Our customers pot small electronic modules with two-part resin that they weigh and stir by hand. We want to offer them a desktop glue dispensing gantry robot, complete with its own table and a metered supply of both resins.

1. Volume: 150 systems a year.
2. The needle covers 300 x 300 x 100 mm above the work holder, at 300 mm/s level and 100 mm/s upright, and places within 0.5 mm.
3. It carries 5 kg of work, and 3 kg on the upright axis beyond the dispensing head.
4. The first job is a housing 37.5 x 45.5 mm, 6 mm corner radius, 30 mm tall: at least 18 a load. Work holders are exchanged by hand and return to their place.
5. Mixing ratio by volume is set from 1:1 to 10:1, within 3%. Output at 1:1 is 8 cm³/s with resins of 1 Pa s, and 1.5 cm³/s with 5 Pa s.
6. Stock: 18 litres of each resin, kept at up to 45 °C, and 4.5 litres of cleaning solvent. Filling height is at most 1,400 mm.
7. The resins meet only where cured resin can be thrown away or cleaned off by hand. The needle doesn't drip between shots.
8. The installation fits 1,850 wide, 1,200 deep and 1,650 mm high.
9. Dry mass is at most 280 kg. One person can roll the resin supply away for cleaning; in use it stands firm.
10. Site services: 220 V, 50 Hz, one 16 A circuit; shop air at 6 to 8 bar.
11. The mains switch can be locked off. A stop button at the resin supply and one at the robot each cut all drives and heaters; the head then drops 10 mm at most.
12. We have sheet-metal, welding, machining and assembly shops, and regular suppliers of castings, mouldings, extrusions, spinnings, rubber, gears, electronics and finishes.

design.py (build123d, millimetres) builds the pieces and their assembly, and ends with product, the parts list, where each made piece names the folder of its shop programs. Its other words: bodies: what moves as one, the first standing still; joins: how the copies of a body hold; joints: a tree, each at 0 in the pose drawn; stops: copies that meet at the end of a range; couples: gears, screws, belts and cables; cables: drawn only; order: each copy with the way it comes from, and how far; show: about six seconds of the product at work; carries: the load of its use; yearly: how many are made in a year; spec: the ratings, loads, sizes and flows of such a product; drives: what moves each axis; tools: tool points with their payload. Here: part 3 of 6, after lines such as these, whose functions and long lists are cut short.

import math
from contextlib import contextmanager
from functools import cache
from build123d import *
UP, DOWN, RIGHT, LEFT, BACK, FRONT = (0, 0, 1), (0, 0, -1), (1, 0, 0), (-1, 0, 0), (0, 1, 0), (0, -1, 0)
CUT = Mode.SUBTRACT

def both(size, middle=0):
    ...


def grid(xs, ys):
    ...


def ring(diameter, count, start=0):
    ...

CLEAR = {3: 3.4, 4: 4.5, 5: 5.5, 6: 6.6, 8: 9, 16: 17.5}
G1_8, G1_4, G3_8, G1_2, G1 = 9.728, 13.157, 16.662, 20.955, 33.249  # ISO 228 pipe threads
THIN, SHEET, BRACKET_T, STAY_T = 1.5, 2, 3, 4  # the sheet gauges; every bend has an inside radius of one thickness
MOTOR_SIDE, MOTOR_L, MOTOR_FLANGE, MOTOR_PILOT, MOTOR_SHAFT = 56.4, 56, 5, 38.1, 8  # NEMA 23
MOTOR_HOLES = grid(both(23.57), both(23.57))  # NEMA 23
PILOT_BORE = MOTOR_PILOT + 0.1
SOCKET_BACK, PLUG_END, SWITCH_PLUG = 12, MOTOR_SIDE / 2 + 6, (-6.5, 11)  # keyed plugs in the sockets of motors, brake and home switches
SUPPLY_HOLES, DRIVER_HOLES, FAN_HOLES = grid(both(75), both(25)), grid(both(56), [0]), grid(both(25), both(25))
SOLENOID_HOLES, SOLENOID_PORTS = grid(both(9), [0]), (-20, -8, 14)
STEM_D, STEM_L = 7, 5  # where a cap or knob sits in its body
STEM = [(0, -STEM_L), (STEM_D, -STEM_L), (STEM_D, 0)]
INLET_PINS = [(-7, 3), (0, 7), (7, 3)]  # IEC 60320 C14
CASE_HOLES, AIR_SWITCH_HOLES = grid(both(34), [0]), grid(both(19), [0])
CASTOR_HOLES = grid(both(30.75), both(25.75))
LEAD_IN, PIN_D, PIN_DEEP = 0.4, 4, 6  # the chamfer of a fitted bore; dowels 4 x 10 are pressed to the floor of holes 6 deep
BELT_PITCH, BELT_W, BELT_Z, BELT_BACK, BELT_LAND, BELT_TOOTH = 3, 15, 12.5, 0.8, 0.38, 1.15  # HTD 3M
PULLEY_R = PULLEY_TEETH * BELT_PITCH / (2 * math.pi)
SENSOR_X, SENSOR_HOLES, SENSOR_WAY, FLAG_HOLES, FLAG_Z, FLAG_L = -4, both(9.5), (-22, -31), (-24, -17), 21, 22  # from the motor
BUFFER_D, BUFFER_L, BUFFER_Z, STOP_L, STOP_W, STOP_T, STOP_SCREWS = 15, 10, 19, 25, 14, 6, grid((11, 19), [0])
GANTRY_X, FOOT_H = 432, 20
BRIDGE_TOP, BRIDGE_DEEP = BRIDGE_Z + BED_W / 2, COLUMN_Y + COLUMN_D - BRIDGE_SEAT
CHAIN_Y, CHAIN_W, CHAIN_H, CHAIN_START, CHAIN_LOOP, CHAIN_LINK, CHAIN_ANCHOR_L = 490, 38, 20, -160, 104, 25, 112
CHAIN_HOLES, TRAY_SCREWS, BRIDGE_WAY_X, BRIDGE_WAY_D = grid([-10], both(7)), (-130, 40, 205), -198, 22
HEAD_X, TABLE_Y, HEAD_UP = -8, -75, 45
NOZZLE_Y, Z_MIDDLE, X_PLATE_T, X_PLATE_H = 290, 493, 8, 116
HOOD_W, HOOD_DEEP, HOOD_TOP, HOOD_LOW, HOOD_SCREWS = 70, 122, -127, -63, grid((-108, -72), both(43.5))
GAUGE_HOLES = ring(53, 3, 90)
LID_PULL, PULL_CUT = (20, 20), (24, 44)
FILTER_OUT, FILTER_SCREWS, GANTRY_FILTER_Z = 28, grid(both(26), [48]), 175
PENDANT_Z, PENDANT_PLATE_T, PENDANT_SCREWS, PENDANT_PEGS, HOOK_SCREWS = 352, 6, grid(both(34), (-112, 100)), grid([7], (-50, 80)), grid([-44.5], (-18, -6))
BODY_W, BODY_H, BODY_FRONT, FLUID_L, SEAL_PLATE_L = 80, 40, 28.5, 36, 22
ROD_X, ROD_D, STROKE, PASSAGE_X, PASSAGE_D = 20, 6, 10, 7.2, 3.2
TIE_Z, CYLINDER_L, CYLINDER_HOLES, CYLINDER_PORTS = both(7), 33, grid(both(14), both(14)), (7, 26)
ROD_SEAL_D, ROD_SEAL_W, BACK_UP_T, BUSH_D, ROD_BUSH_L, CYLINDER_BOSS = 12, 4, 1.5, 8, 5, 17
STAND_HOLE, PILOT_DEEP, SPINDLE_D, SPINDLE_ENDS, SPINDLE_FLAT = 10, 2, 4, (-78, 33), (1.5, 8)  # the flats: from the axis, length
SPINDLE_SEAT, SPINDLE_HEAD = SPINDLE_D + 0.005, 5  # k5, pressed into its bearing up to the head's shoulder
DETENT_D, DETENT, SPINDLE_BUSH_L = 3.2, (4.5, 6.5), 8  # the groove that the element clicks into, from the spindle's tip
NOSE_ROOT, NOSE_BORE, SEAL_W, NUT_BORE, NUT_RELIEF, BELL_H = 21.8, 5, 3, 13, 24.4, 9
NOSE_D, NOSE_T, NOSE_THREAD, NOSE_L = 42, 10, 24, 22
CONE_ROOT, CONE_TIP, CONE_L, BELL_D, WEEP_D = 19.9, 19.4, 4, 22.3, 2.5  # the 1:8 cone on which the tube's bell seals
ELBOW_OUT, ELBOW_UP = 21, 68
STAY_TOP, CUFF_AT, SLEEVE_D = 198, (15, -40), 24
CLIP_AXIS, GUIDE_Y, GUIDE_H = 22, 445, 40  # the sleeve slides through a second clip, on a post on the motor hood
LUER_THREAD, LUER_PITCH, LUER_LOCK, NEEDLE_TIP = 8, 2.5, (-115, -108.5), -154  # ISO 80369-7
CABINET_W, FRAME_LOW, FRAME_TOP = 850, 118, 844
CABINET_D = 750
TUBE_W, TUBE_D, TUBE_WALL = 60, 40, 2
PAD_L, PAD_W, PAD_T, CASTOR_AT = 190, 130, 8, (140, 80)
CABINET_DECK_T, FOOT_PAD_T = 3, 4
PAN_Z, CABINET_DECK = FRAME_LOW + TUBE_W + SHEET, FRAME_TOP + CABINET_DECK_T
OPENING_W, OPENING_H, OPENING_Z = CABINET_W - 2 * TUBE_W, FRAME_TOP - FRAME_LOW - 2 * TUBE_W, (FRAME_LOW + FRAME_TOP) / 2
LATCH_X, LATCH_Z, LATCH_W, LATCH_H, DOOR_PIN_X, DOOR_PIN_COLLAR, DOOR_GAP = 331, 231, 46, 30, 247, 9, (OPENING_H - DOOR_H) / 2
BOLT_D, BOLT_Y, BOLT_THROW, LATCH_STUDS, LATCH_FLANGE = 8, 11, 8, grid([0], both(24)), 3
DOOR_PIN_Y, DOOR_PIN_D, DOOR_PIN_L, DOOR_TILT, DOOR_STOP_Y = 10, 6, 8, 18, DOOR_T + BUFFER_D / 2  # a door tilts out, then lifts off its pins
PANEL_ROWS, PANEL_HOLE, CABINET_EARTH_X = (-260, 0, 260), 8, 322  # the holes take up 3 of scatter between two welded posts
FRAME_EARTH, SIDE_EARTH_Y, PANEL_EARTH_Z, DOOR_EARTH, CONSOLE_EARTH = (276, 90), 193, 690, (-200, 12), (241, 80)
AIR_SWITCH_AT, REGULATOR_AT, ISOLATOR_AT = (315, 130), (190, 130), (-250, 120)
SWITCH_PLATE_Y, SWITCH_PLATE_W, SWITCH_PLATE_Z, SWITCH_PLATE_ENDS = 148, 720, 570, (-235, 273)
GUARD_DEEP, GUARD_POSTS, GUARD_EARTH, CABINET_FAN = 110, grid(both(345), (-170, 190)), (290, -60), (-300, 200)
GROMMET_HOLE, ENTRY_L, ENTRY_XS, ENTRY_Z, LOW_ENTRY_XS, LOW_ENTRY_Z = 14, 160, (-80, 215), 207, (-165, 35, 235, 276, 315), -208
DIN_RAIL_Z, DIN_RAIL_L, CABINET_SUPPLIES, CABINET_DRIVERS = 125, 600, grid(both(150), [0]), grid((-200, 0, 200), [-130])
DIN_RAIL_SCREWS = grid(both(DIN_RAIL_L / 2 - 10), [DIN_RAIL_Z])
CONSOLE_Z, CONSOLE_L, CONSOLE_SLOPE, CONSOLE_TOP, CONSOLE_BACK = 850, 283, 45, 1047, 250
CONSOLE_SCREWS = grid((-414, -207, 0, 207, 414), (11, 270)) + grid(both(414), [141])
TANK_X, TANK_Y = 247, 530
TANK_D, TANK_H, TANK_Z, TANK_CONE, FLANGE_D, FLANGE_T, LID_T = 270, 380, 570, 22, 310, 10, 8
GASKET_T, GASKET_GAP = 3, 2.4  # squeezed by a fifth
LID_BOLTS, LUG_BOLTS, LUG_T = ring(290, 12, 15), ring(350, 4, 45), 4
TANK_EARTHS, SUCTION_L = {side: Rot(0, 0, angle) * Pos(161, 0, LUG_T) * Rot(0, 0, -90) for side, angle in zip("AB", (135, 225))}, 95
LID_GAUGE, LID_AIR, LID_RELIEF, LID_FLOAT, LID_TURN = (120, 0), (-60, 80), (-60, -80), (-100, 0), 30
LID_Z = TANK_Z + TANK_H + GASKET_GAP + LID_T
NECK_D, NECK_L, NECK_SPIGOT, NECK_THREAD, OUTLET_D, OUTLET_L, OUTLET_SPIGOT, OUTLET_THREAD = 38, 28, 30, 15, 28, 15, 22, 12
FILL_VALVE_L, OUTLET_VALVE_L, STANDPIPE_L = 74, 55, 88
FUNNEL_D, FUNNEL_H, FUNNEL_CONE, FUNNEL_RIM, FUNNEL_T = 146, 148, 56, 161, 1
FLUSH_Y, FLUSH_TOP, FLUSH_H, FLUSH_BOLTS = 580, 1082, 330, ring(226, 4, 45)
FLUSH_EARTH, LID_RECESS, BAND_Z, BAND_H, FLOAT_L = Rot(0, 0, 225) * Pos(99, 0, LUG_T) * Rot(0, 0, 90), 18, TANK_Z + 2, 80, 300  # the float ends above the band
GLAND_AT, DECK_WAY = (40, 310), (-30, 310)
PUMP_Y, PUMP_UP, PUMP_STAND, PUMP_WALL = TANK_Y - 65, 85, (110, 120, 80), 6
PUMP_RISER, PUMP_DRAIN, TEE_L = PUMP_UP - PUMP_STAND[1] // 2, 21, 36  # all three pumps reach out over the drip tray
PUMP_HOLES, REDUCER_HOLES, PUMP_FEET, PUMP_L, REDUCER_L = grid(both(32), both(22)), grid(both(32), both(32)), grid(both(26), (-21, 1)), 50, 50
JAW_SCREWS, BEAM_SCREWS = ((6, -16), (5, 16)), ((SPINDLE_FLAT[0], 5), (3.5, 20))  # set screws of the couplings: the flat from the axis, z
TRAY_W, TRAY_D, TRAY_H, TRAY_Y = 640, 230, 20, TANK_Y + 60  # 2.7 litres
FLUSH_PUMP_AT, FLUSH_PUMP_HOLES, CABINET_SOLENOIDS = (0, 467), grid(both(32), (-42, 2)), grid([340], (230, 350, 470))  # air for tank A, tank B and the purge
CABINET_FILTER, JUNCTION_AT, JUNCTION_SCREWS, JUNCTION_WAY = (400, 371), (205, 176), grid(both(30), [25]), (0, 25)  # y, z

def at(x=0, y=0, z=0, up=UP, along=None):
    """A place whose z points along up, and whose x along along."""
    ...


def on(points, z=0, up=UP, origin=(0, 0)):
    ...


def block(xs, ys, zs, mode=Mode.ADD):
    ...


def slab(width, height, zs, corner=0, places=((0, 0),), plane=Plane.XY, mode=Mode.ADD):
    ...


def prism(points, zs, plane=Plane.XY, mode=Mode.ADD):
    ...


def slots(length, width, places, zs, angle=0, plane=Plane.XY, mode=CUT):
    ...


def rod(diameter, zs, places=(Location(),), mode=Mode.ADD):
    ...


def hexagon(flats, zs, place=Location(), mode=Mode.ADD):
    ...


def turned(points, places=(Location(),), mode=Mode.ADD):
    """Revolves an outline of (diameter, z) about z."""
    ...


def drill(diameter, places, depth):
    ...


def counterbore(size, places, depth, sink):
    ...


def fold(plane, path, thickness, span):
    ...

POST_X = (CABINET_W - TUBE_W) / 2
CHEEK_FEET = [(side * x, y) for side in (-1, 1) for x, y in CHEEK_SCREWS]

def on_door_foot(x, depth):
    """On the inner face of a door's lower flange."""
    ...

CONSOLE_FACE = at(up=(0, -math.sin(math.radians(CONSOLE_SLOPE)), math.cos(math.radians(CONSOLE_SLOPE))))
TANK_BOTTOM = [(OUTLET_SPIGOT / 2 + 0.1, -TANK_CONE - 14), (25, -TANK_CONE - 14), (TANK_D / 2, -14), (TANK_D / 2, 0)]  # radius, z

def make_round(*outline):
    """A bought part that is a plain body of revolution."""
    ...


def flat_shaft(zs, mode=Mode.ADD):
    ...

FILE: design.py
@cache
def make_belt(span, clamp):
    """Round a pulley at the origin and the idler at x = span; its ends butt at x = clamp."""
    arc = math.pi * PULLEY_R

    def point(s, out):
        s, radius = s - clamp, PULLEY_R + out
        if s < 0:
            return -s, -radius
        if s < arc:
            return -radius * math.sin(s / PULLEY_R), -radius * math.cos(s / PULLEY_R)
        if s < arc + span:
            return s - arc, radius
        if s < 2 * arc + span:
            return span + radius * math.sin((s - arc - span) / PULLEY_R), radius * math.cos((s - arc - span) / PULLEY_R)
        return 2 * (span + arc) - s, -radius

    tooth = [(-0.95, 0), (-0.4, BELT_TOOTH), (0.4, BELT_TOOTH), (0.95, 0)]
    count = round(2 * (span + arc) / BELT_PITCH)
    with BuildPart() as belt:
        with BuildSketch():
            with Locations((span / 2, 0)):
                SlotCenterToCenter(span, 2 * (PULLEY_R + BELT_BACK))
            Polygon(*[point((k + 0.5) * BELT_PITCH + s, -BELT_LAND - deep) for k in range(count) for s, deep in tooth][::-1], align=None, mode=CUT)
        extrude(amount=BELT_W / 2, both=True)
    return belt.part


def make_buffer():
    return make_round((0, -6), (4, -6), (4, 0), (BUFFER_D, 0), (BUFFER_D, BUFFER_L), (0, BUFFER_L))


@cache
def make_home_switch():
    with BuildPart() as switch:
        slab(25, 13, (0, 3))
        slab(7, 13, (3, 25))
        slab(7, 5, (14, 25), mode=CUT)
        block((SWITCH_PLUG[0], 0), both(4.5), both(2.5, SWITCH_PLUG[1]))
        drill(CLEAR[3], on(grid(SENSOR_HOLES, [0]), 3), 3)
    return switch.part


CHAIN_RISE = Z_MIDDLE - HOOD_TOP - BRIDGE_TOP - THIN
CHAIN_END = HEAD_X - 5


def chain_links(outlines, pins, end, floor):
    """Links are parted by wedge gaps on the inside and windows between the bars; the bracket lies on floor, left of end."""
    extrude(outlines(CHAIN_H), amount=CHAIN_W / 2, both=True)
    extrude(outlines(CHAIN_H - 5), amount=CHAIN_W / 2 - 4, both=True, mode=CUT)
    with BuildSketch(Plane.XZ) as windows:
        with Locations(*pins):
            Rectangle(11, CHAIN_H + 2)
    extrude(windows.sketch, amount=CHAIN_W / 2 - 4, both=True, mode=CUT)
    with BuildSketch(Plane.XZ) as wedges:
        with Locations(*pins):
            Polygon((0, 1), (2, 11), (-2, 11), align=None)
    extrude(wedges.sketch, amount=CHAIN_W / 2, both=True, mode=CUT)
    block((end - 18, end), both(CHAIN_W / 2), (floor, floor + 2.5))
    drill(CLEAR[3], on(CHAIN_HOLES, floor + 2.5, origin=(end, 0)), 2.5)


@cache
def make_chain_anchor():
    """The links that stay on the tray."""
    def band(height):
        with BuildSketch(Plane.XZ) as outline:
            with Locations((CHAIN_ANCHOR_L / 2, CHAIN_H / 2)):
                Rectangle(CHAIN_ANCHOR_L, height)
        return outline.sketch

    with BuildPart() as chain:
        chain_links(band, [Pos(x, CHAIN_H / 2) for x in range(CHAIN_LINK, CHAIN_ANCHOR_L, CHAIN_LINK)], 0, 0)
    return chain.part


@cache
def make_drag_chain():
    """The bend and the upper run, from the foot of the bend; they ride with the carriage as one."""
    radius, end = CHAIN_RISE / 2, CHAIN_END - CHAIN_LOOP
    middle = CHAIN_H / 2 + radius

    def band(height):
        with BuildSketch(Plane.XZ) as outline:
            with Locations((0, middle)):
                Circle(radius + height / 2)
                Circle(radius - height / 2, mode=CUT)
                Rectangle(4 * radius, 4 * radius, align=(Align.MAX, Align.CENTER), mode=CUT)
            with Locations((end / 2, middle + radius)):
                Rectangle(-end, height)
        return outline.sketch

    pins = [Pos(0, middle) * Rot(0, 0, angle) * Pos(0, -radius) for angle in range(20, 181, 20)]
    pins += [Pos(-x, middle + radius) * Rot(0, 0, 180) for x in range(CHAIN_LINK, -end, CHAIN_LINK)]
    with BuildPart() as chain:
        chain_links(band, pins, end, CHAIN_RISE)
    return chain.part


@cache
def make_reducer():
    """From its output flange; the motor sits at the far end."""
    with BuildPart() as case:
        slab(76, 76, (-8, 0), 5)
        rod(58, (10 - REDUCER_L, -8))
        slab(58, 58, (-REDUCER_L, 10 - REDUCER_L), 4)
        rod(MOTOR_PILOT, (0, 3))
        turned([(0, 3), (14.1, 3), (14.1, -11.9), (40.2, -11.9), (40.2, -24), (16.1, -24), (16.1, 2 - REDUCER_L), (PILOT_BORE, 2 - REDUCER_L), (PILOT_BORE, -REDUCER_L), (0, -REDUCER_L)], mode=CUT)
        drill(CLEAR[5], on(REDUCER_HOLES), 8)
        drill(4, on(MOTOR_HOLES, -REDUCER_L, DOWN), 8)
    return case.part


@cache
def make_planet_carrier():
    with BuildPart() as carrier:
        turned([(0, -14), (16.2, -14), (16.2, -23.9), (40, -23.9), (40, -12), (14, -12), (14, 32), (0, 32)])
        block((6, 7), both(7), (14, 32), CUT)
    return carrier.part


@cache
def make_sun_gear():
    with BuildPart() as sun:
        rod(16, (4, 35.8))
        flat_shaft((4, 22), CUT)
    return sun.part


@cache
def make_jaw_coupling():
    with BuildPart() as coupling:
        turned([(14, -22), (30, -22), (30, -6), (28, -6), (28, 6), (30, 6), (30, 22), (12, 22), (12, 7), (0, 7), (0, -7), (14, -7)])
        drill(4, [at(15, 0, z, RIGHT) for _, z in JAW_SCREWS], 15)
    return coupling.part


@cache
def make_gear_pump():
    with BuildPart() as pump:
        for zs, inset in (((0, 14), 0), ((14, 36), 1), ((36, PUMP_L), 0)):  # front, gear and rear plates
            slab(80 - inset, 60, zs, 4)
        rod(MOTOR_PILOT, (-12, 0))  # packing gland
        drill(12.1, [at(z=-12, up=DOWN)], 46)
        drill(CLEAR[6], on(PUMP_HOLES, PUMP_L), PUMP_L)
        drill(G3_8, [at(0, 30, PUMP_L / 2, BACK)], 12)
        drill(G1_4, [at(0, -15, PUMP_L)], 11)
    return pump.part


@cache
def make_pump_shaft():
    with BuildPart() as shaft:
        rod(12, (-32, 33.9))
        block((5, 6), both(6), (-32, -16), CUT)
    return shaft.part


# ---------------------------------------------------------------- bought parts: valve head, fluids and air
@cache
def make_air_cylinder():
    """From its rod end."""
    with BuildPart() as body:
        slab(39.5, 39.5, (0, CYLINDER_L))
        chamfer(body.edges().filter_by(Axis.Z), 2)
        turned([(18, CYLINDER_L), (26, CYLINDER_L), (26, CYLINDER_L - 1.5), (18, CYLINDER_L - 1.5)], mode=CUT)
        hexagon(13, (CYLINDER_L, CYLINDER_L + 4))  # lock nut and screw that set the stroke
        rod(8, (CYLINDER_L, CYLINDER_L + 11))
        rod(5, (0, CYLINDER_L), on([(-19, 0), (19, 0), (0, -19)]), CUT)  # grooves for sensors
        turned([(0, 0), (CYLINDER_BOSS - 0.03, 0), (CYLINDER_BOSS - 0.03, -1.2), (CYLINDER_BOSS - 0.6, -1.5), (0, -1.5)])
        turned([(0, -1.5), (10.1, -1.5), (10.1, 10), (25, 10), (25, 18 + STROKE), (0, 18 + STROKE)], mode=CUT)
        counterbore(4, on(CYLINDER_HOLES, CYLINDER_L), CYLINDER_L, 5)
        drill(5, [at(0, 19.75, z, BACK) for z in CYLINDER_PORTS], 5)
    return body.part


def make_piston():
    return make_round((5, -5), (10, -5), (10, 10 + STROKE), (24.9, 10 + STROKE), (24.9, 18 + STROKE), (0, 18 + STROKE), (0, 4), (5, 4))


@cache
def make_fitting(thread, thread_l, flats, outside, length, bore):
    """A straight fitting: thread below z = 0, hexagon, and the sleeve that takes the tube."""
    with BuildPart() as fitting:
        rod(thread, (-thread_l, 0))
        hexagon(flats, (0, min(length / 3, 12)))
        rod(outside, (0, length))
        rod(bore, (-thread_l, length), mode=CUT)
    return fitting.part


@cache
def make_hose_elbow():
    """The thread points to -z, the hose leaves along y."""
    riser = at(z=ELBOW_OUT, up=BACK)
    with BuildPart() as elbow:
        rod(G1_4, (-7, 0))
        hexagon(17, (0, 8))
        slab(15, 15, (8, ELBOW_OUT + 8), 3)
        turned([(0, 7), (12, 7), (12, 40), (14, 40), (14, ELBOW_UP - 2), (11, ELBOW_UP), (0, ELBOW_UP)], [riser])
        hexagon(17, (20, 36), riser)
        rod(6, (-7, ELBOW_OUT + 3.5), mode=CUT)
        rod(5, (0, ELBOW_UP), [riser], CUT)
    return elbow.part


@cache
def make_purge_valve():
    inlet = at(z=14, up=BACK)
    with BuildPart() as valve:
        rod(G1_8, (-7, 0))
        hexagon(15, (0, 28))
        rod(10, (28, 40))
        rod(6, (40, 52))
        rod(9, (0, 22), [inlet])
        rod(3, (-7, 16), mode=CUT)
        rod(2.5, (0, 22), [inlet], CUT)
    return valve.part


def make_purge_knob():
    return make_round((6, 40), (20, 40), (22, 42), (22, 66), (17, 70), (0, 70), (0, 52), (6, 52))


@cache
def make_beam_coupling():
    with BuildPart() as coupling:
        turned([(SPINDLE_HEAD, 0), (19, 0), (19, 9), (17, 9), (17, 10), (19, 10), (19, 15), (17, 15), (17, 16), (19, 16), (19, 25), (MOTOR_SHAFT, 25), (MOTOR_SHAFT, 11), (SPINDLE_HEAD, 11)])
        drill(4, [at(9.5, 0, z, RIGHT) for _, z in BEAM_SCREWS], 9.4)
    return coupling.part

def make_mixing_tube():
    """Its bell stops 1 short of the nose's shoulder; its tip is a 6% Luer cone in a threaded collar."""
    mouth = CONE_ROOT - (CONE_ROOT - CONE_TIP) / CONE_L
    return make_round((mouth, -1), (BELL_D, -1), (BELL_D, -BELL_H), (12.4, -BELL_H), (12.4, -100), (8, -104), (10.4, -106), (10.4, LUER_LOCK[0]), (LUER_THREAD, LUER_LOCK[0]),
                      (LUER_THREAD, -107.5), (4.57, -107.5), (4, -117), (2.4, -117), (2.4, -106), (10, -99), (10, -7.5), (CONE_TIP, -CONE_L - 1.5), (CONE_TIP, -CONE_L))


@cache
def make_mixing_element():
    """Its socket slides on the spindle's flat; a finger with a bead clicks into the groove, and lets go at about 13 N."""
    floor = BODY_H + NOSE_L + SPINDLE_ENDS[0]
    mouth, bead, wall = floor + 7, floor + sum(DETENT) / 2, SPINDLE_D / 2 + 0.05
    with BuildPart() as element:
        rod(3, (-98, floor - 1))
        rod(7, (floor - 2, mouth))
        for k in range(11):  # blades, each crossing the one before
            with Locations(Location((0, 0, floor - 7 - 7.2 * k), (0, 0, 90 * k)) * Rot(35, 0, 0)):
                Cylinder(4.6, 1.4)
        with BuildSketch(Plane.XY.offset(floor)):
            Circle(wall)
            with Locations((SPINDLE_FLAT[0] + 1.05, 0)):
                Rectangle(2, 6, mode=CUT)
            with Locations(*grid([-2.5], both(1.2))):
                Rectangle(3, 0.4)
        extrude(amount=mouth - floor, mode=CUT)
        prism([(-wall - 0.3, bead - 0.9), (-1.7, bead - 0.25), (-1.7, bead + 0.25), (-wall - 0.3, bead + 0.9)], both(0.5), Plane.XZ)
    return element.part


def make_needle():
    return make_round((4.51, LUER_LOCK[1]), (LUER_THREAD, LUER_LOCK[1]), (LUER_THREAD, -126), (3.6, -129), (3, NEEDLE_TIP), (2.4, NEEDLE_TIP), (2.4, -118), (4, -117))


@cache
def make_conduit_clip(bore):
    """The sleeve runs along y, and snaps in from above."""
    with BuildPart() as clip:
        slab(22, 16, (0, CLIP_AXIS - 6))
        rod(SLEEVE_D + 8, both(8), [at(z=CLIP_AXIS, up=BACK)])
        turned([(0, -8), (bore + 3, -8), (bore, -4), (bore, 4), (bore + 3, 8), (0, 8)], [at(z=CLIP_AXIS, up=BACK)], CUT)
        slab(16, 16, (CLIP_AXIS, 2 * CLIP_AXIS), mode=CUT)
        counterbore(5, [at(z=CLIP_AXIS)], CLIP_AXIS, CLIP_AXIS - 4)
    return clip.part


@cache
def make_ball_valve(thread, length, flats, bore, reach):
    """From its lower end, open; the lever stands across the pipe at +y."""
    stem = at(z=length / 2, up=BACK)
    with BuildPart() as valve:
        hexagon(flats, (0, length))
        rod(flats * 1.16, (0.25 * length, 0.75 * length))
        rod(10, (0, flats), [stem])
        block(both(reach), (flats, flats + 6), both(7, length / 2))
        rod(bore, (0, length), mode=CUT)
        drill(thread, [at(z=length), at(up=DOWN)], 0.22 * length + 1)
    return valve.part


@cache
def make_strainer():
    with BuildPart() as strainer:
        add(make_fitting(G1_2, 12, 26, 24, 60, 12))
        rod(22, (10, 46), [at(z=20, up=(0, 1, 1))])
        hexagon(22, (46, 53), at(z=20, up=(0, 1, 1)))
        rod(16, (60, 85))
        rod(12, (0, 85), mode=CUT)
    return strainer.part


@cache
def make_pressure_switch():
    with BuildPart() as switch:
        add(make_fitting(G1_4, 9, 22, 22, TEE_L, 6))
        turned([(0, 8), (12, 8), (12, 18), (24, 18), (24, 60), (12, 60), (12, 70), (0, 70)], [at(z=TEE_L / 2 + 1, up=BACK)])
        drill(G1_4, [at(z=TEE_L)], 11)
    return switch.part


def make_lid_knob():
    return make_round((0, -8), (4, -8), (4, 0), (12, 0), (12, 9), (25, 12), (25, 15), (23, 16), (0, 16))


@cache
def make_standpipe():
    with BuildPart() as pipe:
        add(make_fitting(G1_4, 8, 19, 17, STANDPIPE_L, 6))
        drill(G1_4, [at(z=STANDPIPE_L)], 13)
    return pipe.part


def make_float_switch():
    return make_round((0, -FLOAT_L), (17, -FLOAT_L), (17, 28 - FLOAT_L), (8, 28 - FLOAT_L), (8, -8), (G1_2, -8), (G1_2, 0), (27, 0), (27, 8), (12, 8), (12, 20), (0, 20))


def gauge_case(diameter, zs, place=Location()):
    turned([(0, zs[0]), (diameter - 2, zs[0]), (diameter, zs[0] + 1), (diameter, zs[1]), (diameter - 7, zs[1]), (diameter - 7, zs[1] - 3), (0, zs[1] - 3)], [place])


@cache
def make_dial(diameter):
    with BuildPart() as dial:
        rod(diameter, (0, 1))
        with BuildSketch(Plane.XY.offset(1)):
            with PolarLocations(diameter * 0.4, 11, -45, 297):
                Rectangle(diameter * 0.1, 0.8)
        extrude(amount=-0.4, mode=CUT)
        prism([(-0.26 * diameter, 0.2 * diameter), (4, -5), (6, -3)], (1, 2))  # pointer
        rod(5, (1, 2.5))
    return dial.part


@cache
def make_tank_gauge():
    with BuildPart() as gauge:
        gauge_case(54, (-10, 17), at(z=32, up=FRONT))
        slab(14, 14, (0, 7))
        rod(G1_4, (-11, 0))
    return gauge.part


@cache
def make_panel_gauge():
    with BuildPart() as gauge:
        turned([(0, -34), (10, -34), (10, -22), (42, -22), (42, 0), (60, 0), (60, 2), (46, 2), (45, 5), (40, 5), (40, 2), (0, 2)])
        drill(CLEAR[3], on(GAUGE_HOLES, 2), 2)
    return gauge.part


@cache
def make_filter_body():
    with BuildPart() as body:
        slab(40, 40, (-20, 25), 6)
        rod(30, (25, 36))
        rod(12, (0, 26), [at(up=RIGHT)])
        rod(30, (-26, -20))
        rod(G1_4, both(20), [at(up=BACK)], CUT)
        drill(STEM_D, [at(z=36), at(26, up=RIGHT)], STEM_L)
    return body.part


@cache
def make_fluted_knob(diameter, height):
    with BuildPart() as knob:
        turned([*STEM, (diameter, 0), (diameter, height - 2), (diameter - 4, height), (0, height)])
        rod(3, (4, height), on(ring(diameter + 1.5, 12)), CUT)
    return knob.part


def make_filter_bowl():
    return make_round((34, 0), (34, -7), (32, -42), (24, -54), (9, -57), (7, -66), (0, -66), (0, -54), (22, -51), (28, -41), (30, -7), (30, 0))


@cache
def make_filter_gauge():
    with BuildPart() as gauge:
        gauge_case(40, (0, 20))
        rod(STEM_D, (-STEM_L, 0))
    return gauge.part


@cache
def make_panel_regulator():
    with BuildPart() as regulator:
        slab(38, 38, (-40, -THIN), 5)
        rod(30, (-THIN, 8))
        with Locations((0, 0, 8)):
            add(make_fluted_knob(26, 22))
    return regulator.part


@cache
def make_solenoid_valve(ports):
    """Lies on its side, with push-in elbows on its ports; the coil is at +y."""
    with BuildPart() as valve:
        block(both(13.5), both(28), (0, 18))
        block(both(11), (28, 72), (0, 22))
        rod(10, (18, 30), on(grid([0], ports)))
        drill(3.3, on(SOLENOID_HOLES, 18), 18)
    return valve.part


@cache
def make_tank_regulator():
    with BuildPart() as regulator:
        add(make_flanged_case(40))
        with Locations((0, 0, 40)):
            add(make_fluted_knob(26, 22))
    return regulator.part


@cache
def make_flush_pump():
    with BuildPart() as pump:
        slab(78, 60, (0, 4), 5, [(0, -20)])
        turned([(0, -60), (42, -60), (42, 15), (52, 15), (52, 55), (0, 55)], [at(z=28, up=BACK)])
        slab(30, 56, (4, 14), 0, [(0, -20)])
        rod(10, (45, 68), on(grid(both(12), [38])))
        drill(CLEAR[4], on(FLUSH_PUMP_HOLES, 4), 4)
    return pump.part


@cache
def make_flush_manifold():
    """Pushed on to the pump's outlet; air comes in at its side, and two tubes leave its top."""
    with BuildPart() as manifold:
        slab(18, 30, (-10, 20), 4)
        drill(10, [at(z=-10, up=DOWN)], 10)
    return manifold.part


# ---------------------------------------------------------------- bought parts: feet and fittings
def make_gantry_foot():
    return make_round((0, -FOOT_H), (30, -FOOT_H), (34, -14), (34, -8), (22, 0), (6, 0), (6, 10), (0, 10))


@cache
def make_levelling_foot():
    with BuildPart() as foot:
        turned([(0, FOOT_PAD_T), (68, FOOT_PAD_T), (68, 10), (30, 28), (16, 28), (16, 150), (0, 150)])
        hexagon(22, (28, 38))
    return foot.part


@cache
def make_castor_fork():
    """Swivelled so that the wheel trails to -y."""
    with BuildPart() as fork:
        slab(77, 67, (-2.5, 0), 6)
        turned([(0, -2.5), (50, -2.5), (54, -7), (50, -12), (0, -12)])
        for xs in ((-18.5, -16), (16, 18.5)):
            prism([(18, -12), (-17, -12), (-42, -58), (-38, -72), (-22, -72)], xs, Plane.YZ)
        rod(8, both(22), [at(0, -30, -62.5, RIGHT)])
        for side in (-1, 1):
            hexagon(13, (18.5, 24), at(0, -30, -62.5, (side, 0, 0)))
        drill(8.4, on(CASTOR_HOLES), 2.5)
        prism([(-22, -68), (-38, -68), (-62, -48), (-62, -44), (2, -44), (2, -48)], (18.5, 21), Plane.YZ)  # the brake's rocker and its treads
        slab(10, 14, (-46, -44), 0, grid([23.5], both(25, -30)))
    return fork.part


def make_castor_wheel():
    half = [(8.2, 15.8), (20, 15.8), (22, 7), (54, 7), (56, 12.5), (68, 12.5), (73, 9), (75, 3)]
    return make_round(*half, *[(d, -z) for d, z in half[::-1]])


@cache
def make_door_catch():
    """From the door's face inward; the bolt shoots along x."""
    with BuildPart() as case:
        slab(LATCH_W - 0.6, LATCH_H - 0.6, (-0.5, 18), 2)
        slab(20, 60, (THIN, THIN + LATCH_FLANGE), 3)
        block((-6, 16), both(11), (-0.5, 16), CUT)
        block((-6 - BOLT_THROW, 16), both(11), (1, 16), CUT)
        drill(BOLT_D + 0.2, [at(LATCH_W / 2, 0, BOLT_Y, RIGHT)], 8)
        drill(CLEAR[4], on(LATCH_STUDS, THIN + LATCH_FLANGE), LATCH_FLANGE)
    return case.part


@cache
def make_door_bolt():
    tip = OPENING_W / 2 - LATCH_X + BOLT_THROW - 2
    with BuildPart() as bolt:
        block((-6, 16), both(10.9), (1.1, 15.9))
        slab(17, 19, (1.1, 13), 2, [(5, 0)], mode=CUT)  # for the finger
        turned([(0, 16), (BOLT_D, 16), (BOLT_D, tip - 2), (BOLT_D - 3, tip), (0, tip)], [at(z=BOLT_Y, up=RIGHT)])
    return bolt.part


# ---------------------------------------------------------------- bought parts: electrics
@cache
def make_power_supply(length, width, height):
    with BuildPart() as supply:
        slab(length, width, (0, height))
        block((length / 2 - 17, length / 2), both(56), (16, height), CUT)  # the terminals' step
        slots(70, 3, grid(range(-90, 71, 16), [0]), (height - 1, height), 90)
        drill(4, on(SUPPLY_HOLES, 0, DOWN), 5)
    return supply.part


@cache
def make_isolator():
    with BuildPart() as switch:
        slab(48, 48, (-55, -SHEET), 4)
        rod(22, (-SHEET, 8))
        slab(6, 6, (8, 20))
    return switch.part


@cache
def make_isolator_handle():
    with BuildPart() as handle:
        turned([(32, 0), (48, 0), (48, 14), (0, 14), (0, 8), (32, 8)])
        slab(12, 46, (14, 32), 3)
        slab(6, 6, (8, 20), mode=CUT)
        rod(7, both(6), [at(0, 15, 24, RIGHT)], CUT)  # for the padlock
    return handle.part


@cache
def make_driver():
    with BuildPart() as driver:
        slab(118, 75, (0, 4))
        block(both(50), (-25, 37.5), (4, 34))
        block(both(46), (-37.5, -25), (4, 20))  # plug-in terminals
        drill(CLEAR[4], on(DRIVER_HOLES, 4), 4)
    return driver.part


@cache
def make_flanged_case(height):
    with BuildPart() as case:
        slab(78, 32, (0, 4), 3)
        slab(52, 32, (4, height), 1)
        drill(CLEAR[4], on(CASE_HOLES, 4), 4)
    return case.part


@cache
def make_air_switch():
    with BuildPart() as switch:
        slab(46, 30, (0, 3), 3)
        slab(28, 30, (3, 35), 1)
        drill(CLEAR[3], on(AIR_SWITCH_HOLES, 3), 3)
    return switch.part


@cache
def make_din_rail():
    with BuildPart() as rail:
        fold(Plane.YZ, [(-17.5, 6.5), (-13.5, 6.5), (-13.5, 0), (13.5, 0), (13.5, 6.5), (17.5, 6.5)], 1, both(DIN_RAIL_L / 2))  # EN 60715
        drill(CLEAR[4], on(grid(both(DIN_RAIL_L / 2 - 10), [0]), 1), 1)
    return rail.part


@cache
def make_rail_unit(width, height, depth):
    """A device that clips on the 35 mm rail, with a step for its terminals above and below."""
    with BuildPart() as unit:
        slab(width, height, (4, depth - 18))
        slab(width, 45, (depth - 18, depth))
        slab(width, 35, (6.5, 7.5), mode=CUT)
        slab(width, 33.8, (4, 6.5), mode=CUT)
    return unit.part


@cache
def make_fan():
    with BuildPart() as fan:
        slab(60, 60, (0, 25), 4)
        turned([(31, 0), (57, 0), (57, 25), (31, 25)], mode=CUT)
        for k in range(7):
            with Locations(Rot(0, 0, 360 * k / 7) * Location((21, 0, 14), (40, 0, 0))):
                Box(13, 1.2, 18)
        slab(58, 4, (0, 3))
        drill(4.3, on(FAN_HOLES, 25), 25)
    return fan.part


@cache
def make_mains_inlet():
    with BuildPart() as inlet:
        slab(50, 36, (0, 3), 8)
        slab(27, 31.5, (-24, 0), 2)
        slab(23, 15, (-14, 3), 2, [(0, 5)], mode=CUT)
        slab(2, 4, (-14, -1), 0, INLET_PINS)
        drill(CLEAR[3], on(grid(both(20), [0]), 3), 3)
    return inlet.part


@cache
def make_cord_connector():
    with BuildPart() as connector:
        slab(23, 15, (-13, 3), 2, [(0, 5)])
        slab(26, 19, (3, 32), 3, [(0, 5)])
        rod(11, (32, 48), [at(0, 5)])
        slab(2, 4, (-13, 0), 0, INLET_PINS, mode=CUT)
    return connector.part


def make_barrel(thread, bezel, height, depth):
    """The body of a round panel device: bezel, threaded barrel and contact block."""
    return make_round((0, -depth), (thread - 1, -depth), (thread - 1, -14), (thread, -14), (thread, 0), (bezel, 0), (bezel, height - 1), (bezel - 2, height),
                      (STEM_D, height), (STEM_D, height - STEM_L), (0, height - STEM_L))


def make_cap(diameter, height):
    return make_round(*STEM, (diameter, 0), (diameter, height - 1), (diameter - 3, height), (0, height))


def make_mushroom(diameter):
    return make_round(*STEM, (diameter * 0.55, 0), (diameter * 0.55, 7), (diameter, 9), (diameter, 16), (diameter * 0.85, 19), (diameter * 0.5, 21), (0, 21.5))


@cache
def make_selector_grip():
    with BuildPart() as grip:
        turned([*STEM, (22, 0), (22, 4), (0, 4)])
        slab(7, 22, (4, 16), 2)
    return grip.part


@cache
def make_snap_in(width, height, rise, cut_w, cut_h, depth):
    """A panel device with a bezel, and a spring barb on two sides behind 1.5 mm sheet."""
    with BuildPart() as device:
        slab(width, height, (0, rise), 1.5)
        slab(cut_w - 0.4, cut_h - 0.4, (-depth, 0))
        for side in (-1, 1):
            edge = side * (cut_w / 2 - 0.2)
            prism([(edge, -THIN), (edge + side * 0.8, -THIN), (edge, -THIN - 6)], both(cut_h / 4), Plane.XZ)
    return device.part


@cache
def make_mains_switch():
    with BuildPart() as switch:
        add(make_snap_in(31, 25, 2, 28.5, 22, 20))
        slab(23, 18, (-4, 2), mode=CUT)
    return switch.part


@cache
def make_lid_pull():
    with BuildPart() as pull:
        add(make_snap_in(30, 50, 4, *PULL_CUT, 7.5))
        slab(20, 40, (-6, 4), 4, mode=CUT)
    return pull.part


@cache
def make_rocker():
    with BuildPart() as rocker:
        prism([(-11.5, -6), (11.5, -6), (11.5, 5), (0, 2.5), (-11.5, 2)], both(9), Plane.XZ)
    return rocker.part


@cache
def make_touchscreen():
    with BuildPart() as screen:
        add(make_snap_in(226, 172, 6, 215, 152, 34))
        slab(190, 134, (5, 6), 3, mode=CUT)
        slab(156, 92, (4, 5), mode=CUT)
    return screen.part


@cache
def make_pane(width, height):
    with BuildPart() as pane:
        slab(width, height, (0, 0.8))
    return pane.part


@cache
def make_thermostat():
    with BuildPart() as controller:
        add(make_snap_in(48, 48, 8, 45, 45, 70))
        slab(38, 22, (7.2, 8), 0, [(0, 7)], mode=CUT)
        slab(7, 6, (8, 9), 1, grid((-15, -5, 5, 15), [-15]))
    return controller.part


@cache
def make_pendant_socket():
    with BuildPart() as socket:
        slab(31, 12.5, (0, 1), 1)
        slab(19, 10, (-10, 0), 2)
        slab(16, 8, (1, 7), 2)
        drill(3.2, on(grid(both(12.5), [0]), 1), 1)
    return socket.part


@cache
def make_pendant_plug():
    with BuildPart() as plug:
        prism([(-16, 3), (16, 3), (16, 20), (7, 34), (-7, 34), (-16, 20)], both(7.5), Plane.XZ)
        fillet(plug.edges().filter_by(Axis.Y), 2)
        rod(9, (34, 42))
        rod(5, (20, 34), on(grid(both(12.5), [0])))  # thumb screws
        slab(16, 8, (3, 7), 2, mode=CUT)
    return plug.part


@cache
def make_pendant():
    """Hangs on two screw heads by its keyholes."""
    x = PENDANT_PEGS[0][0]
    with BuildPart() as pendant:
        slab(84, 204, (0, 22), 8, [(x, 10)])
        chamfer(pendant.edges().group_by(Axis.Z)[-1], 2)
        slab(64, 44, (21, 22), 2, [(x, 78)], mode=CUT)
        slab(12, 12, (22, 23), 2, grid([x + 17 * k - 25.5 for k in range(4)], range(-70, 41, 18)))
        for peg_x, y in PENDANT_PEGS:
            slots(14.2, 4.2, [(peg_x, y - 5.1)], (0, 2), 90)
            slots(18.4, 8.4, [(peg_x, y - 5)], (2, 5), 90)
            rod(8.4, (0, 2), [at(peg_x, y - 10)], CUT)
    return pendant.part


@cache
def make_junction_box():
    with BuildPart() as box:
        slab(100, 90, (0, 38), 4)
        slab(94, 84, (3, 38), 2, mode=CUT)
        block((-20, 10), (-32, -8), (3, 28))  # terminals
        rod(20, (50, 68), [at(0, -20, 20, RIGHT)])  # cord gland
        rod(10, (46, 68), [at(0, -20, 20, RIGHT)], CUT)
        drill(CLEAR[4], on(JUNCTION_SCREWS, 3), 3)
        drill(20, on([JUNCTION_WAY], 3), 3)
    return box.part


@cache
def make_junction_lid():
    with BuildPart() as lid:
        slab(100, 90, (0, 6), 4)
        chamfer(lid.edges().group_by(Axis.Z)[-1], 1.5)
        slab(94, 84, (-3, 0), 2)
    return lid.part


# ---------------------------------------------------------------- assembly: each copy's place, body and step, in the order of fitting
# Set screws, valve rods, buffers, keyhole studs and all screws on the three axes but the hand screws get medium threadlocker; pipe threads get sealant.
# Nuts and studs are clinched into the bare sheet; tags and lock nuts go on after welding and painting, but are listed with their studs
places, earths, joins, order = {}, {}, [], []
joints, stops, couples, drives = [], [], [], []
bodies = {"frame": []}
benches = [order]


def steer(copy, *moves):
    benches[-1].append({"put": [copy], "path": moves})
    return copy


def step(copies, way, travel, **words):
    benches[-1].append({"put": copies, "from": [round(v, 4) for v in way], "travel": travel, **words})


def lay(piece, place, body="frame"):
    places.setdefault(piece, []).append(place)
    copy = f"{piece}-{len(places[piece])}"
    bodies.setdefault(body, []).append(copy)
    return copy


def toward(frame, way=UP):
    return tuple((frame * Pos(way)).position - frame.position)


def point(frame, *xyz):
    return [round(v, 3) for v in (frame * Pos(*xyz)).position]


def fit(piece, frame, spots=None, way=None, body="frame", travel=40, **words):
    """Puts copies of a piece on, from the way their own z points unless another is given in the frame."""
    spots = [Location()] if spots is None else spots
    copies = [lay(piece, frame * spot, body) for spot in spots]
    step(copies, toward(frame, way) if way else toward(frame * spots[0]), travel, **words)
    return copies if len(copies) > 1 else copies[0]


def screw(name, frame, spots, body="frame"):
    return fit(name, frame, spots, body=body, travel=int(name.rpartition("x")[2]) + 8)


def unit(place, *parts, way=UP, body="frame", travel=60):
    """Puts on the parts of one bought unit; a part is a name, or (name, its place in the unit, its body)."""
    parts = [(part, Location(), body) if isinstance(part, str) else (*part, body)[:3] for part in parts]
    copies = [lay(name, place * spot, carrier) for name, spot, carrier in parts]
    step(copies, toward(place, way), travel)
    return copies


def join(kind, one, *others):
    joins.extend([one, other, kind] for other in others)
    return one


def one_unit(parts, kind="press"):
    """Its maker fastens these parts of a bought unit to the first"""
    return join(kind, *parts)


@contextmanager
def aside(name, way, travel):
    """What is fitted in here is built as a group, which is then put on."""
    benches.append([])
    yield
    steps = benches.pop()
    steps[0] = {"put": steps[0]["put"]}
    benches[-1].append({"group": name, "steps": steps})
    step(["@" + name], way, travel)


def panel_device(place, nut, *parts, sheet=THIN):
    unit(place, *parts)
    fit(nut, place, [at(z=-sheet, up=DOWN)], travel=45)


def air_filter(place):
    fit("Filter bracket", place, way=RIGHT)
    screw("Button screw M4x8", place, [at(BRACKET_T - FILTER_OUT, y, z, RIGHT) for y, z in FILTER_SCREWS])
    parts = unit(place, "Filter body", ("Filter knob", at(z=36)), ("Filter bowl", at(z=-20)), ("Filter gauge", at(26, up=RIGHT)), ("Filter dial", at(43, up=RIGHT)), way=DOWN, travel=55)
    one_unit(parts[:-1])
    one_unit(parts[-2:])
    fit("Filter nut", place, [at(z=25 + BRACKET_T)], travel=55)


def air_switch(place, screws):
    fit("Air switch", place, travel=80)
    fit(screws, place, on(AIR_SWITCH_HOLES, 3), travel=80)


def fan(place):
    """Inside a wall whose outer face is at the place."""
    fit("Fan", place, [at(z=-SHEET, up=DOWN)])
    screw("Button screw M4x35", place, on(FAN_HOLES))
    fit("Lock nut M4", place, on(FAN_HOLES, -SHEET - 25, DOWN))


def driver(name, sheet, frame, middle):
    clinch(4, sheet, frame, on(DRIVER_HOLES, -SHEET, DOWN, middle))
    fit(name, frame, on([middle]))
    screw("Button screw M4x8", frame, on(DRIVER_HOLES, 4, origin=middle))


def power_supply(name, place):
    fit(name, place)
    screw("Button screw M4x6", place, on(SUPPLY_HOLES, -SHEET, DOWN))


def clinch(size, sheet, frame, spots, body="frame"):
    """Presses nuts into a loose sheet; those for stainless sheet are of the hardened kind."""
    join("press", sheet, *fit(f"Clinch nut M{size}", frame, spots, body=body, travel=8))


def dowel(piece, frame, mouths, body):
    join("press", piece, *fit("Dowel 4x10", frame, [mouth * at(z=-PIN_DEEP) for mouth in mouths], body=body, travel=15))


def earth(name, sheet, place, thickness=SHEET, body="frame"):
    """An earth stud, on a spot that is masked from the paint."""
    join("press", sheet, fit("Stud M4", place, [at(z=-thickness)], DOWN, body, 15))
    fit("Earth tag", place, body=body, travel=15)
    fit("Lock nut M4", place, [at(z=0.8)], body=body, travel=15)
    earths[name] = place


def loose_lid(name, place, seat):
    with aside(name, UP, 40):
        lid = fit("Funnel lid", place)
        fit("Lid knob", place, [at(z=FUNNEL_T - LID_RECESS)])
        fit("Lock nut M4", place, [at(z=-LID_RECESS, up=DOWN)])
    join("rests", lid, seat)


def hang_door(name, wall, sill, lintel, post):
    """wall: on the floor under the middle of the door's face, y inward; post: the one at its -x."""
    leaf, head = wall * at(0, 0, OPENING_Z, BACK, LEFT), wall * at(0, DOOR_STOP_Y, OPENING_Z + OPENING_H / 2, DOWN)
    tilt = {"at": point(wall, 0, DOOR_PIN_Y - DOOR_PIN_COLLAR / 2, FRAME_LOW + TUBE_W), "axis": toward(wall, RIGHT)}
    join("crimp", lintel, fit("Rivet nut M5", head))
    bumper, bolts = fit("Door stop", head), {}
    with aside(f"{name} leaf", UP, 15):
        door = fit("Door", leaf, body=name)
        join("weld", door, *fit("Door pin", wall, on(grid(both(DOOR_PIN_X), [DOOR_PIN_Y]), FRAME_LOW + TUBE_W), DOWN, name))
        earth(name, door, leaf * on_door_foot(*DOOR_EARTH), THIN, name)
        for k, side in enumerate((1, -1), 1):
            latch, slider = leaf * at(side * LATCH_X, LATCH_Z, along=(side, 0, 0)), f"{name} latch {k}"
            join("press", door, *fit("Stud M4", latch, on(LATCH_STUDS), DOWN, name, 15))
            case, bolts[slider] = unit(latch, "Door catch", ("Door bolt", Location(), slider), body=name)
            fit("Lock nut M4", latch, on(LATCH_STUDS, THIN + LATCH_FLANGE), body=name)
            joints.append({"name": slider, "type": "slide", "on": name, "moves": slider, "at": point(latch, 0, 0, BOLT_Y), "axis": toward(latch, LEFT),
                           "range": [0, BOLT_THROW], "holds_by": [bolts[slider], case]})
            stops.extend({"joint": slider, "at": end, "between": [bolts[slider], case]} for end in (0, BOLT_THROW))
    order[-1] |= {"turn": tilt | {"angle": DOOR_TILT / 2}, "aside": {bolt: toward(wall, (side * BOLT_THROW, 0, 0)) for bolt, side in zip(bolts.values(), (1, -1))}}
    joints.append({"name": name, "type": "hinge", "on": "frame", "moves": name, **tilt, "range": [0, DOOR_TILT],
                   "after": dict.fromkeys(bolts, BOLT_THROW), "holds_by": [bolts[f"{name} latch 1"], post]})
    stops.extend([{"joint": name, "at": 0, "between": [door, bumper]}, {"joint": name, "at": DOOR_TILT, "between": [f"Door pin-{len(places['Door pin'])}", sill]}])


# The cabinet.
CABINET = at(-CABINET_W / 2)
SWITCHES = CABINET * at(0, SWITCH_PLATE_Y, SWITCH_PLATE_Z, FRONT)
CONSOLE = CABINET * at(z=CONSOLE_Z) * CONSOLE_FACE
RIGHT_WALL = CABINET * at(CABINET_W / 2, CABINET_D / 2, OPENING_Z, RIGHT)
WALL_FILTER = CABINET * at(CABINET_W / 2 + SHEET + FILTER_OUT, *CABINET_FILTER)
PUMPS = {side: CABINET * at(x, PUMP_Y, PAN_Z + PUMP_UP, BACK, LEFT) for side, x in zip("AB", both(TANK_X))}
TANKS = {"A": CABINET * at(-TANK_X, TANK_Y, along=LEFT), "B": CABINET * at(TANK_X, TANK_Y)}
LIDS = {side: tank * Rot(0, 0, turn) for (side, tank), turn in zip(TANKS.items(), (LID_TURN, -LID_TURN))}
RAIL_UNITS = {"Earth terminals": 255, "Mains terminals": 195, "Breaker": 135, "Contactor": 80, "Safety relay": 30, "PLC": -70, "Pump relay": -145, "Signal terminals": -190,
              "Heater contactor": -265}
ISOLATOR = CABINET * at(ISOLATOR_AT[0], CONSOLE_BACK, CONSOLE_Z + ISOLATOR_AT[1], BACK, LEFT)
OUTLET_Z = TANK_Z + TANK_BOTTOM[0][1]
FLUSH_Z = FLUSH_TOP - FLUSH_H
PUMP_FACE = PUMP_STAND[2] / 2
DELIVERY = at(0, -15, PUMP_FACE + PUMP_L)

with aside("cabinet frame", UP, 100):  # MIG welded in a jig
    low, high = FRAME_LOW + TUBE_W / 2, FRAME_TOP - TUBE_W / 2
    front, rear = TUBE_D / 2, CABINET_D - TUBE_D / 2
    front_sill = fit("Cross rail", CABINET, [at(0, front, low)])
    posts = [fit("Cabinet post", CABINET, [at(side * POST_X, front, OPENING_Z, (0, 0, side), (side, 0, 0))], (side, 0, 0)) for side in (-1, 1)]
    join("weld", front_sill, *posts)
    sills = [front_sill]
    for side, post in zip((-1, 1), posts[:]):
        rail = fit("Side rail", CABINET, [at(side * (CABINET_W - TUBE_D) / 2, CABINET_D / 2, low, along=BACK)], BACK)
        posts.append(fit("Cabinet post", CABINET, [at(side * POST_X, rear, OPENING_Z, (0, 0, -side), (side, 0, 0))], BACK))
        sills.append(join("weld", rail, post, posts[-1]))
    sills.append(join("weld", fit("Cross rail", CABINET, [at(0, rear, low, along=LEFT)], BACK, travel=60), *posts[2:]))
    with aside("cabinet floor", UP, 700):
        underside = CABINET * at(z=PAN_Z - SHEET)
        cabinet_floor = join("weld", fit("Cabinet floor", underside), *sills)
        clinch(4, cabinet_floor, underside, on(FLUSH_PUMP_HOLES, 0, DOWN, FLUSH_PUMP_AT) + on(CASE_HOLES, 0, DOWN, REGULATOR_AT))
        clinch(3, cabinet_floor, underside, on(AIR_SWITCH_HOLES, 0, DOWN, AIR_SWITCH_AT) + [spot for valve in CABINET_SOLENOIDS for spot in on(SOLENOID_HOLES, 0, DOWN, valve)])
        earth("frame", cabinet_floor, CABINET * at(*FRAME_EARTH, PAN_Z, along=BACK))
    lintels = [join("weld", fit(rail, CABINET, [spot], UP, travel=80), *ends) for rail, spot, ends in (
        ("Cross rail", at(0, front, high, DOWN, LEFT), posts[:2]), ("Cross rail", at(0, rear, high, DOWN), posts[2:]),
        ("Side rail", at((TUBE_D - CABINET_W) / 2, CABINET_D / 2, high, along=BACK), posts[::2]),
        ("Side rail", at((CABINET_W - TUBE_D) / 2, CABINET_D / 2, high, along=BACK), posts[1::2]))]
    for post, (end, side) in zip(posts, grid((1, -1), (-1, 1))):
        corner = at(side * CABINET_W / 2, (1 - end) * CABINET_D / 2, FRAME_LOW - PAD_T / 2, (0, 0, -side * end), (-side, 0, 0))
        with aside(f"pad of {post}", DOWN, 40):
            pad = join("weld", fit("Corner pad", CABINET, [corner]), post)
            join("weld", fit("Weld nut M16", CABINET, [at(side * POST_X, front if end > 0 else rear, FRAME_LOW)]), pad)
    with aside("cabinet deck", UP, 40):
        underside = CABINET * at(z=FRAME_TOP)
        deck = join("weld", fit("Cabinet deck", underside), *lintels)
        clinch(6, deck, underside, on(FLUSH_BOLTS, 0, DOWN, (0, FLUSH_Y)) + [spot for x in both(TANK_X) for spot in on(LUG_BOLTS, 0, DOWN, (x, TANK_Y))])
        clinch(5, deck, underside, on(CHEEK_FEET, 0, DOWN))
order[-1] = {"put": order[-1]["put"]}

for post, (y, side) in zip(posts, grid((front, rear), (-1, 1))):
    join("crimp", post, *fit("Rivet nut M5", CABINET, [at(side * CABINET_W / 2, y, OPENING_Z + z, (side, 0, 0)) for z in PANEL_ROWS]))
    if y == front:
        join("crimp", post, *fit("Rivet nut M5", CABINET, [at(side * POST_X, TUBE_D, OPENING_Z + z, BACK) for z in PANEL_ROWS[1:]]))
join("snap", fit("Deck grommet", CABINET, on([DECK_WAY], CABINET_DECK)), deck)

for k, (x, y) in enumerate(grid(both(POST_X), (front, rear))):
    with aside(f"levelling foot {k + 1}", DOWN, 50):
        one_unit(unit(CABINET * at(x, y), "Levelling foot", "Foot pad"), "glue")
        fit("Nut M16", CABINET, [at(x, y, 46)], travel=110)
for x, y in grid(both(CABINET_W / 2 - CASTOR_AT[0]), (CASTOR_AT[1], CABINET_D - CASTOR_AT[1])):
    castor = CABINET * at(x, y, FRAME_LOW - PAD_T)
    unit(castor, "Castor fork", ("Castor wheel", at(0, -30, -62.5, RIGHT)), way=DOWN)
    screw("Bolt M8x12", castor, on(CASTOR_HOLES, -2.5, DOWN))

with aside("drip tray", BACK, 300):  # TIG welded tight, and tried with water
    pan = fit("Drip tray", CABINET, [at(0, TRAY_Y, PAN_Z)])
    for side in (-1, 1):
        join("weld", fit("Tray end", CABINET, [at(side * (TRAY_W / 2 - THIN), TRAY_Y, PAN_Z, (side, 0, 0), (0, side, 0))]), pan)
join("rests", pan, cabinet_floor)
FLUSH_PUMP = CABINET * at(*FLUSH_PUMP_AT, PAN_Z + PUMP_RISER)
MANIFOLD = FLUSH_PUMP * at(12, 38, 68)
fit("Pump post", FLUSH_PUMP, on(FLUSH_PUMP_HOLES, -PUMP_RISER))
join("press", fit("Flush pump", FLUSH_PUMP), fit("Flush manifold", MANIFOLD))
fit("Button screw M4x10", FLUSH_PUMP, on(FLUSH_PUMP_HOLES, 4), travel=90)
for middle in CABINET_SOLENOIDS:
    fit("Air valve", CABINET, [at(*middle, PAN_Z)])
    screw("Cap screw M3x25", CABINET, on(SOLENOID_HOLES, PAN_Z + 18, origin=middle))
AIR_SWITCH, REGULATOR = CABINET * at(*AIR_SWITCH_AT, PAN_Z), CABINET * at(*REGULATOR_AT, PAN_Z)
air_switch(AIR_SWITCH, "Button screw M3x8")
fit("Tank regulator", REGULATOR)
screw("Button screw M4x8", REGULATOR, on(CASE_HOLES, 4))

with aside("electrics", RIGHT, 900):
    plate = fit("Switch plate", SWITCHES)
    clinch(4, plate, SWITCHES, on(DIN_RAIL_SCREWS, -SHEET, DOWN))
    clinch(5, plate, SWITCHES, on(GUARD_POSTS, -SHEET, DOWN))
    join("snap", plate, *fit("Entry grommet", SWITCHES, on(grid(ENTRY_XS, [ENTRY_Z]))), *fit("Wall grommet", SWITCHES, on(grid(LOW_ENTRY_XS, [LOW_ENTRY_Z]))))
    fan(SWITCHES * at(*CABINET_FAN, -SHEET, DOWN))  # blows toward the wet side, so that no vapour comes in
    for name, middle in zip(("Power supply", "Motor supply"), CABINET_SUPPLIES):
        power_supply(name, SWITCHES * at(*middle))
    for name, middle in zip(("Stepper driver", "Mixer driver", "Stepper driver"), CABINET_DRIVERS):
        driver(name, plate, SWITCHES, middle)
    earth("switch plate", plate, SWITCHES * at(CABINET_EARTH_X, DIN_RAIL_Z, along=BACK))
order[-1] = {"put": order[-1]["put"], "path": [(0, 0, -TUBE_W - 10), (900, 0, 0)]}  # in under the side rail, then up to the deck
for x in both(POST_X):
    screw("Flanged screw M5x12", CABINET, [at(x, TUBE_D + SHEET, OPENING_Z + z, BACK) for z in PANEL_ROWS[1:]])
din_rail = fit("DIN rail", SWITCHES, [at(0, DIN_RAIL_Z)])
screw("Button screw M4x6", SWITCHES, on(DIN_RAIL_SCREWS, 1))
for name, x in RAIL_UNITS.items():
    join("snap", fit(name, SWITCHES, [at(x, DIN_RAIL_Z)]), din_rail)
fit("Cover post", SWITCHES, on(GUARD_POSTS))
with aside("switch cover", FRONT, 170):
    earth("switch cover", fit("Switch cover", SWITCHES), SWITCHES * at(*GUARD_EARTH, GUARD_DEEP, DOWN, BACK), THIN)
screw("Button screw M5x10", SWITCHES, on(GUARD_POSTS, GUARD_DEEP + THIN))

fit("Conduit gland", CABINET, [at(*GLAND_AT, CABINET_DECK)])
fit("Conduit nut", CABINET, [at(*GLAND_AT, FRAME_TOP, DOWN)], travel=100)

suction = {}
for side, pump in PUMPS.items():
    shaft, rotor, motor = f"pump {side}", f"pump motor {side}", at(z=-PUMP_FACE - REDUCER_L)
    feet = [at(x, -PUMP_UP, z, BACK) for x, z in PUMP_FEET]
    fit("Stand spacer", pump, feet)
    with aside(f"pump unit {side}", UP, 60):
        stand = fit("Pump stand", pump)
        sun = unit(pump * at(z=-PUMP_FACE), "Reducer", ("Planet carrier", Location(), shaft), ("Sun gear", at(z=-REDUCER_L), rotor), way=DOWN)[2]
        screw("Cap screw M5x16", pump, on(REDUCER_HOLES, -PUMP_FACE - 8, DOWN))
        fit("Jaw coupling", pump, body=shaft, travel=70)
        join("press", sun, unit(pump * motor, "Stepper motor", ("Stepper rotor", Location(), rotor), way=DOWN)[1])  # the gearbox's own clamp hub
        screw("Cap screw M4x10", pump * motor, on(MOTOR_HOLES, -MOTOR_FLANGE, DOWN))
        unit(pump * at(z=PUMP_FACE), "Gear pump", ("Pump shaft", Location(), shaft))
        screw("Cap screw M6x60", pump, on(PUMP_HOLES, PUMP_FACE + PUMP_L))
        fit("Set screw M4x4", pump, [at(flat + 4, 0, z, RIGHT) for flat, z in JAW_SCREWS], body=shaft)
        for way in (LEFT, RIGHT):  # they guard the coupling
            join("press", fit("Stand plug", pump, [at(way[0] * PUMP_STAND[0] / 2, up=way)]), stand)
        intake = pump * at(0, 30, PUMP_FACE + PUMP_L / 2, BACK)
        tail = fit("Suction tail", intake)
        suction[side] = join("press", fit("Suction hose", intake, [at(z=12)]), tail)
        for z in (17, SUCTION_L - 3):
            join("clamp", fit("Hose clip", intake, [at(z=z)], travel=110), suction[side])
        fit("Pressure switch", pump * DELIVERY)
        fit("Check valve", pump * DELIVERY, [at(z=TEE_L)])
    screw("Bolt M6x35", pump, [foot * at(z=-SHEET, up=DOWN) for foot in feet])

for side, tank in TANKS.items():
    head = LIDS[side]
    with aside(f"tank {side}", UP, 520):  # TIG welded
        wall = fit("Tank shell", tank, [at(z=TANK_Z)])
        bottom = join("weld", fit("Tank bottom", tank, [at(z=TANK_Z)], DOWN), wall)
        join("weld", fit("Tank outlet", tank, [at(z=OUTLET_Z, up=DOWN)]), bottom)
        lugs = join("weld", fit("Tank lugs", tank, [at(z=CABINET_DECK)], travel=120), wall)
        join("weld", fit("Tank flange", head, [at(z=TANK_Z + TANK_H - FLANGE_T)]), wall)
        earth(f"tank {side}", lugs, tank * at(z=CABINET_DECK) * TANK_EARTHS[side], LUG_T)
        fit("Outlet valve", tank, [at(z=OUTLET_Z - OUTLET_L, up=DOWN)])
        join("press", fit("Strainer", tank, [at(z=OUTLET_Z - OUTLET_L - OUTLET_VALVE_L, up=DOWN)]), suction[side])
    screw("Bolt M6x12", tank, on(LUG_BOLTS, CABINET_DECK + LUG_T))
    join("clamp", fit("Heater band", tank, [at(z=BAND_Z)], DOWN, travel=160), wall)
    fit("Tank gasket", head, [at(z=TANK_Z + TANK_H + (GASKET_GAP - GASKET_T) / 2)])
    with aside(f"lid {side}", UP, 50):
        lid = fit("Tank lid", head, [at(z=LID_Z)])
        join("weld", fit("Fill neck", tank, [at(z=LID_Z)]), lid)
    screw("Bolt M8x20", head, on(LID_BOLTS, LID_Z))
    fit("Float switch", head, [at(*LID_FLOAT, LID_Z)], travel=360)
    fit("Air fitting", head, [at(*LID_AIR, LID_Z)])
    fit("Relief valve", head, [at(*LID_RELIEF, LID_Z)])
    fit("Standpipe", head, [at(*LID_GAUGE, LID_Z)])
    one_unit(unit(at(*point(head, *LID_GAUGE, LID_Z + STANDPIPE_L)), "Tank gauge", ("Tank dial", at(0, -14, 32, FRONT))))
    fit("Fill valve", at(*point(tank, 0, 0, LID_Z + NECK_L), along=LEFT))
    funnel_z = LID_Z + 2 * NECK_L + FILL_VALVE_L
    with aside(f"funnel {side}", UP, 40):
        funnel = fit("Funnel", tank, [at(z=funnel_z)])
        join("weld", fit("Fill neck", tank, [at(z=funnel_z, up=DOWN)]), funnel)
    loose_lid(f"funnel lid {side}", tank * at(z=funnel_z + FUNNEL_H), funnel)

FLUSH = CABINET * at(0, FLUSH_Y)
with aside("flush tank", UP, 200):  # TIG welded
    wall = fit("Flush shell", FLUSH, [at(z=FLUSH_Z, along=BACK)])
    bottom = join("weld", fit("Flush bottom", FLUSH, [at(z=FLUSH_Z)], DOWN), wall)
    join("weld", fit("Tank outlet", FLUSH, [at(z=FLUSH_Z - SHEET, up=DOWN)]), bottom)
    lugs = join("weld", fit("Flush lugs", FLUSH, [at(z=CABINET_DECK)], travel=250), wall)
    earth("flush tank", lugs, FLUSH * at(z=CABINET_DECK) * FLUSH_EARTH, LUG_T)
    rim = join("weld", fit("Flush rim", FLUSH, [at(z=FLUSH_TOP)]), wall)
screw("Bolt M6x12", FLUSH, on(FLUSH_BOLTS, CABINET_DECK + LUG_T))
FLUSH_OUTLET = FLUSH * at(z=FLUSH_Z - SHEET - OUTLET_L, up=DOWN, along=LEFT)
fit("Outlet valve", FLUSH_OUTLET)
fit("Hose union", FLUSH_OUTLET, [at(z=OUTLET_VALVE_L)])
loose_lid("flush lid", FLUSH * at(z=FLUSH_TOP), rim)

with aside("console", UP, 60):  # TIG welded and brushed
    hood = fit("Console hood", CABINET, [at(z=CONSOLE_Z)])
    clinch(5, hood, CONSOLE, on(CONSOLE_SCREWS, -THIN - SHEET, DOWN))
    earth("console", hood, CABINET * at(CONSOLE_EARTH[0], CONSOLE_BACK - SHEET, CONSOLE_Z + CONSOLE_EARTH[1], FRONT, DOWN))
    for name, side in (("Left cheek", -1), ("Right cheek", 1)):
        join("weld", fit(name, CABINET, [at(side * CABINET_W / 2, 0, CONSOLE_Z)], (side, 0, 0), travel=90), hood)
screw("Button screw M5x8", CABINET, on(CHEEK_FEET, CABINET_DECK + SHEET))
isolator = fit("Isolator", ISOLATOR, way=DOWN, travel=28)
fit("Panel nut M22", ISOLATOR)
join("press", fit("Isolator handle", ISOLATOR), isolator)
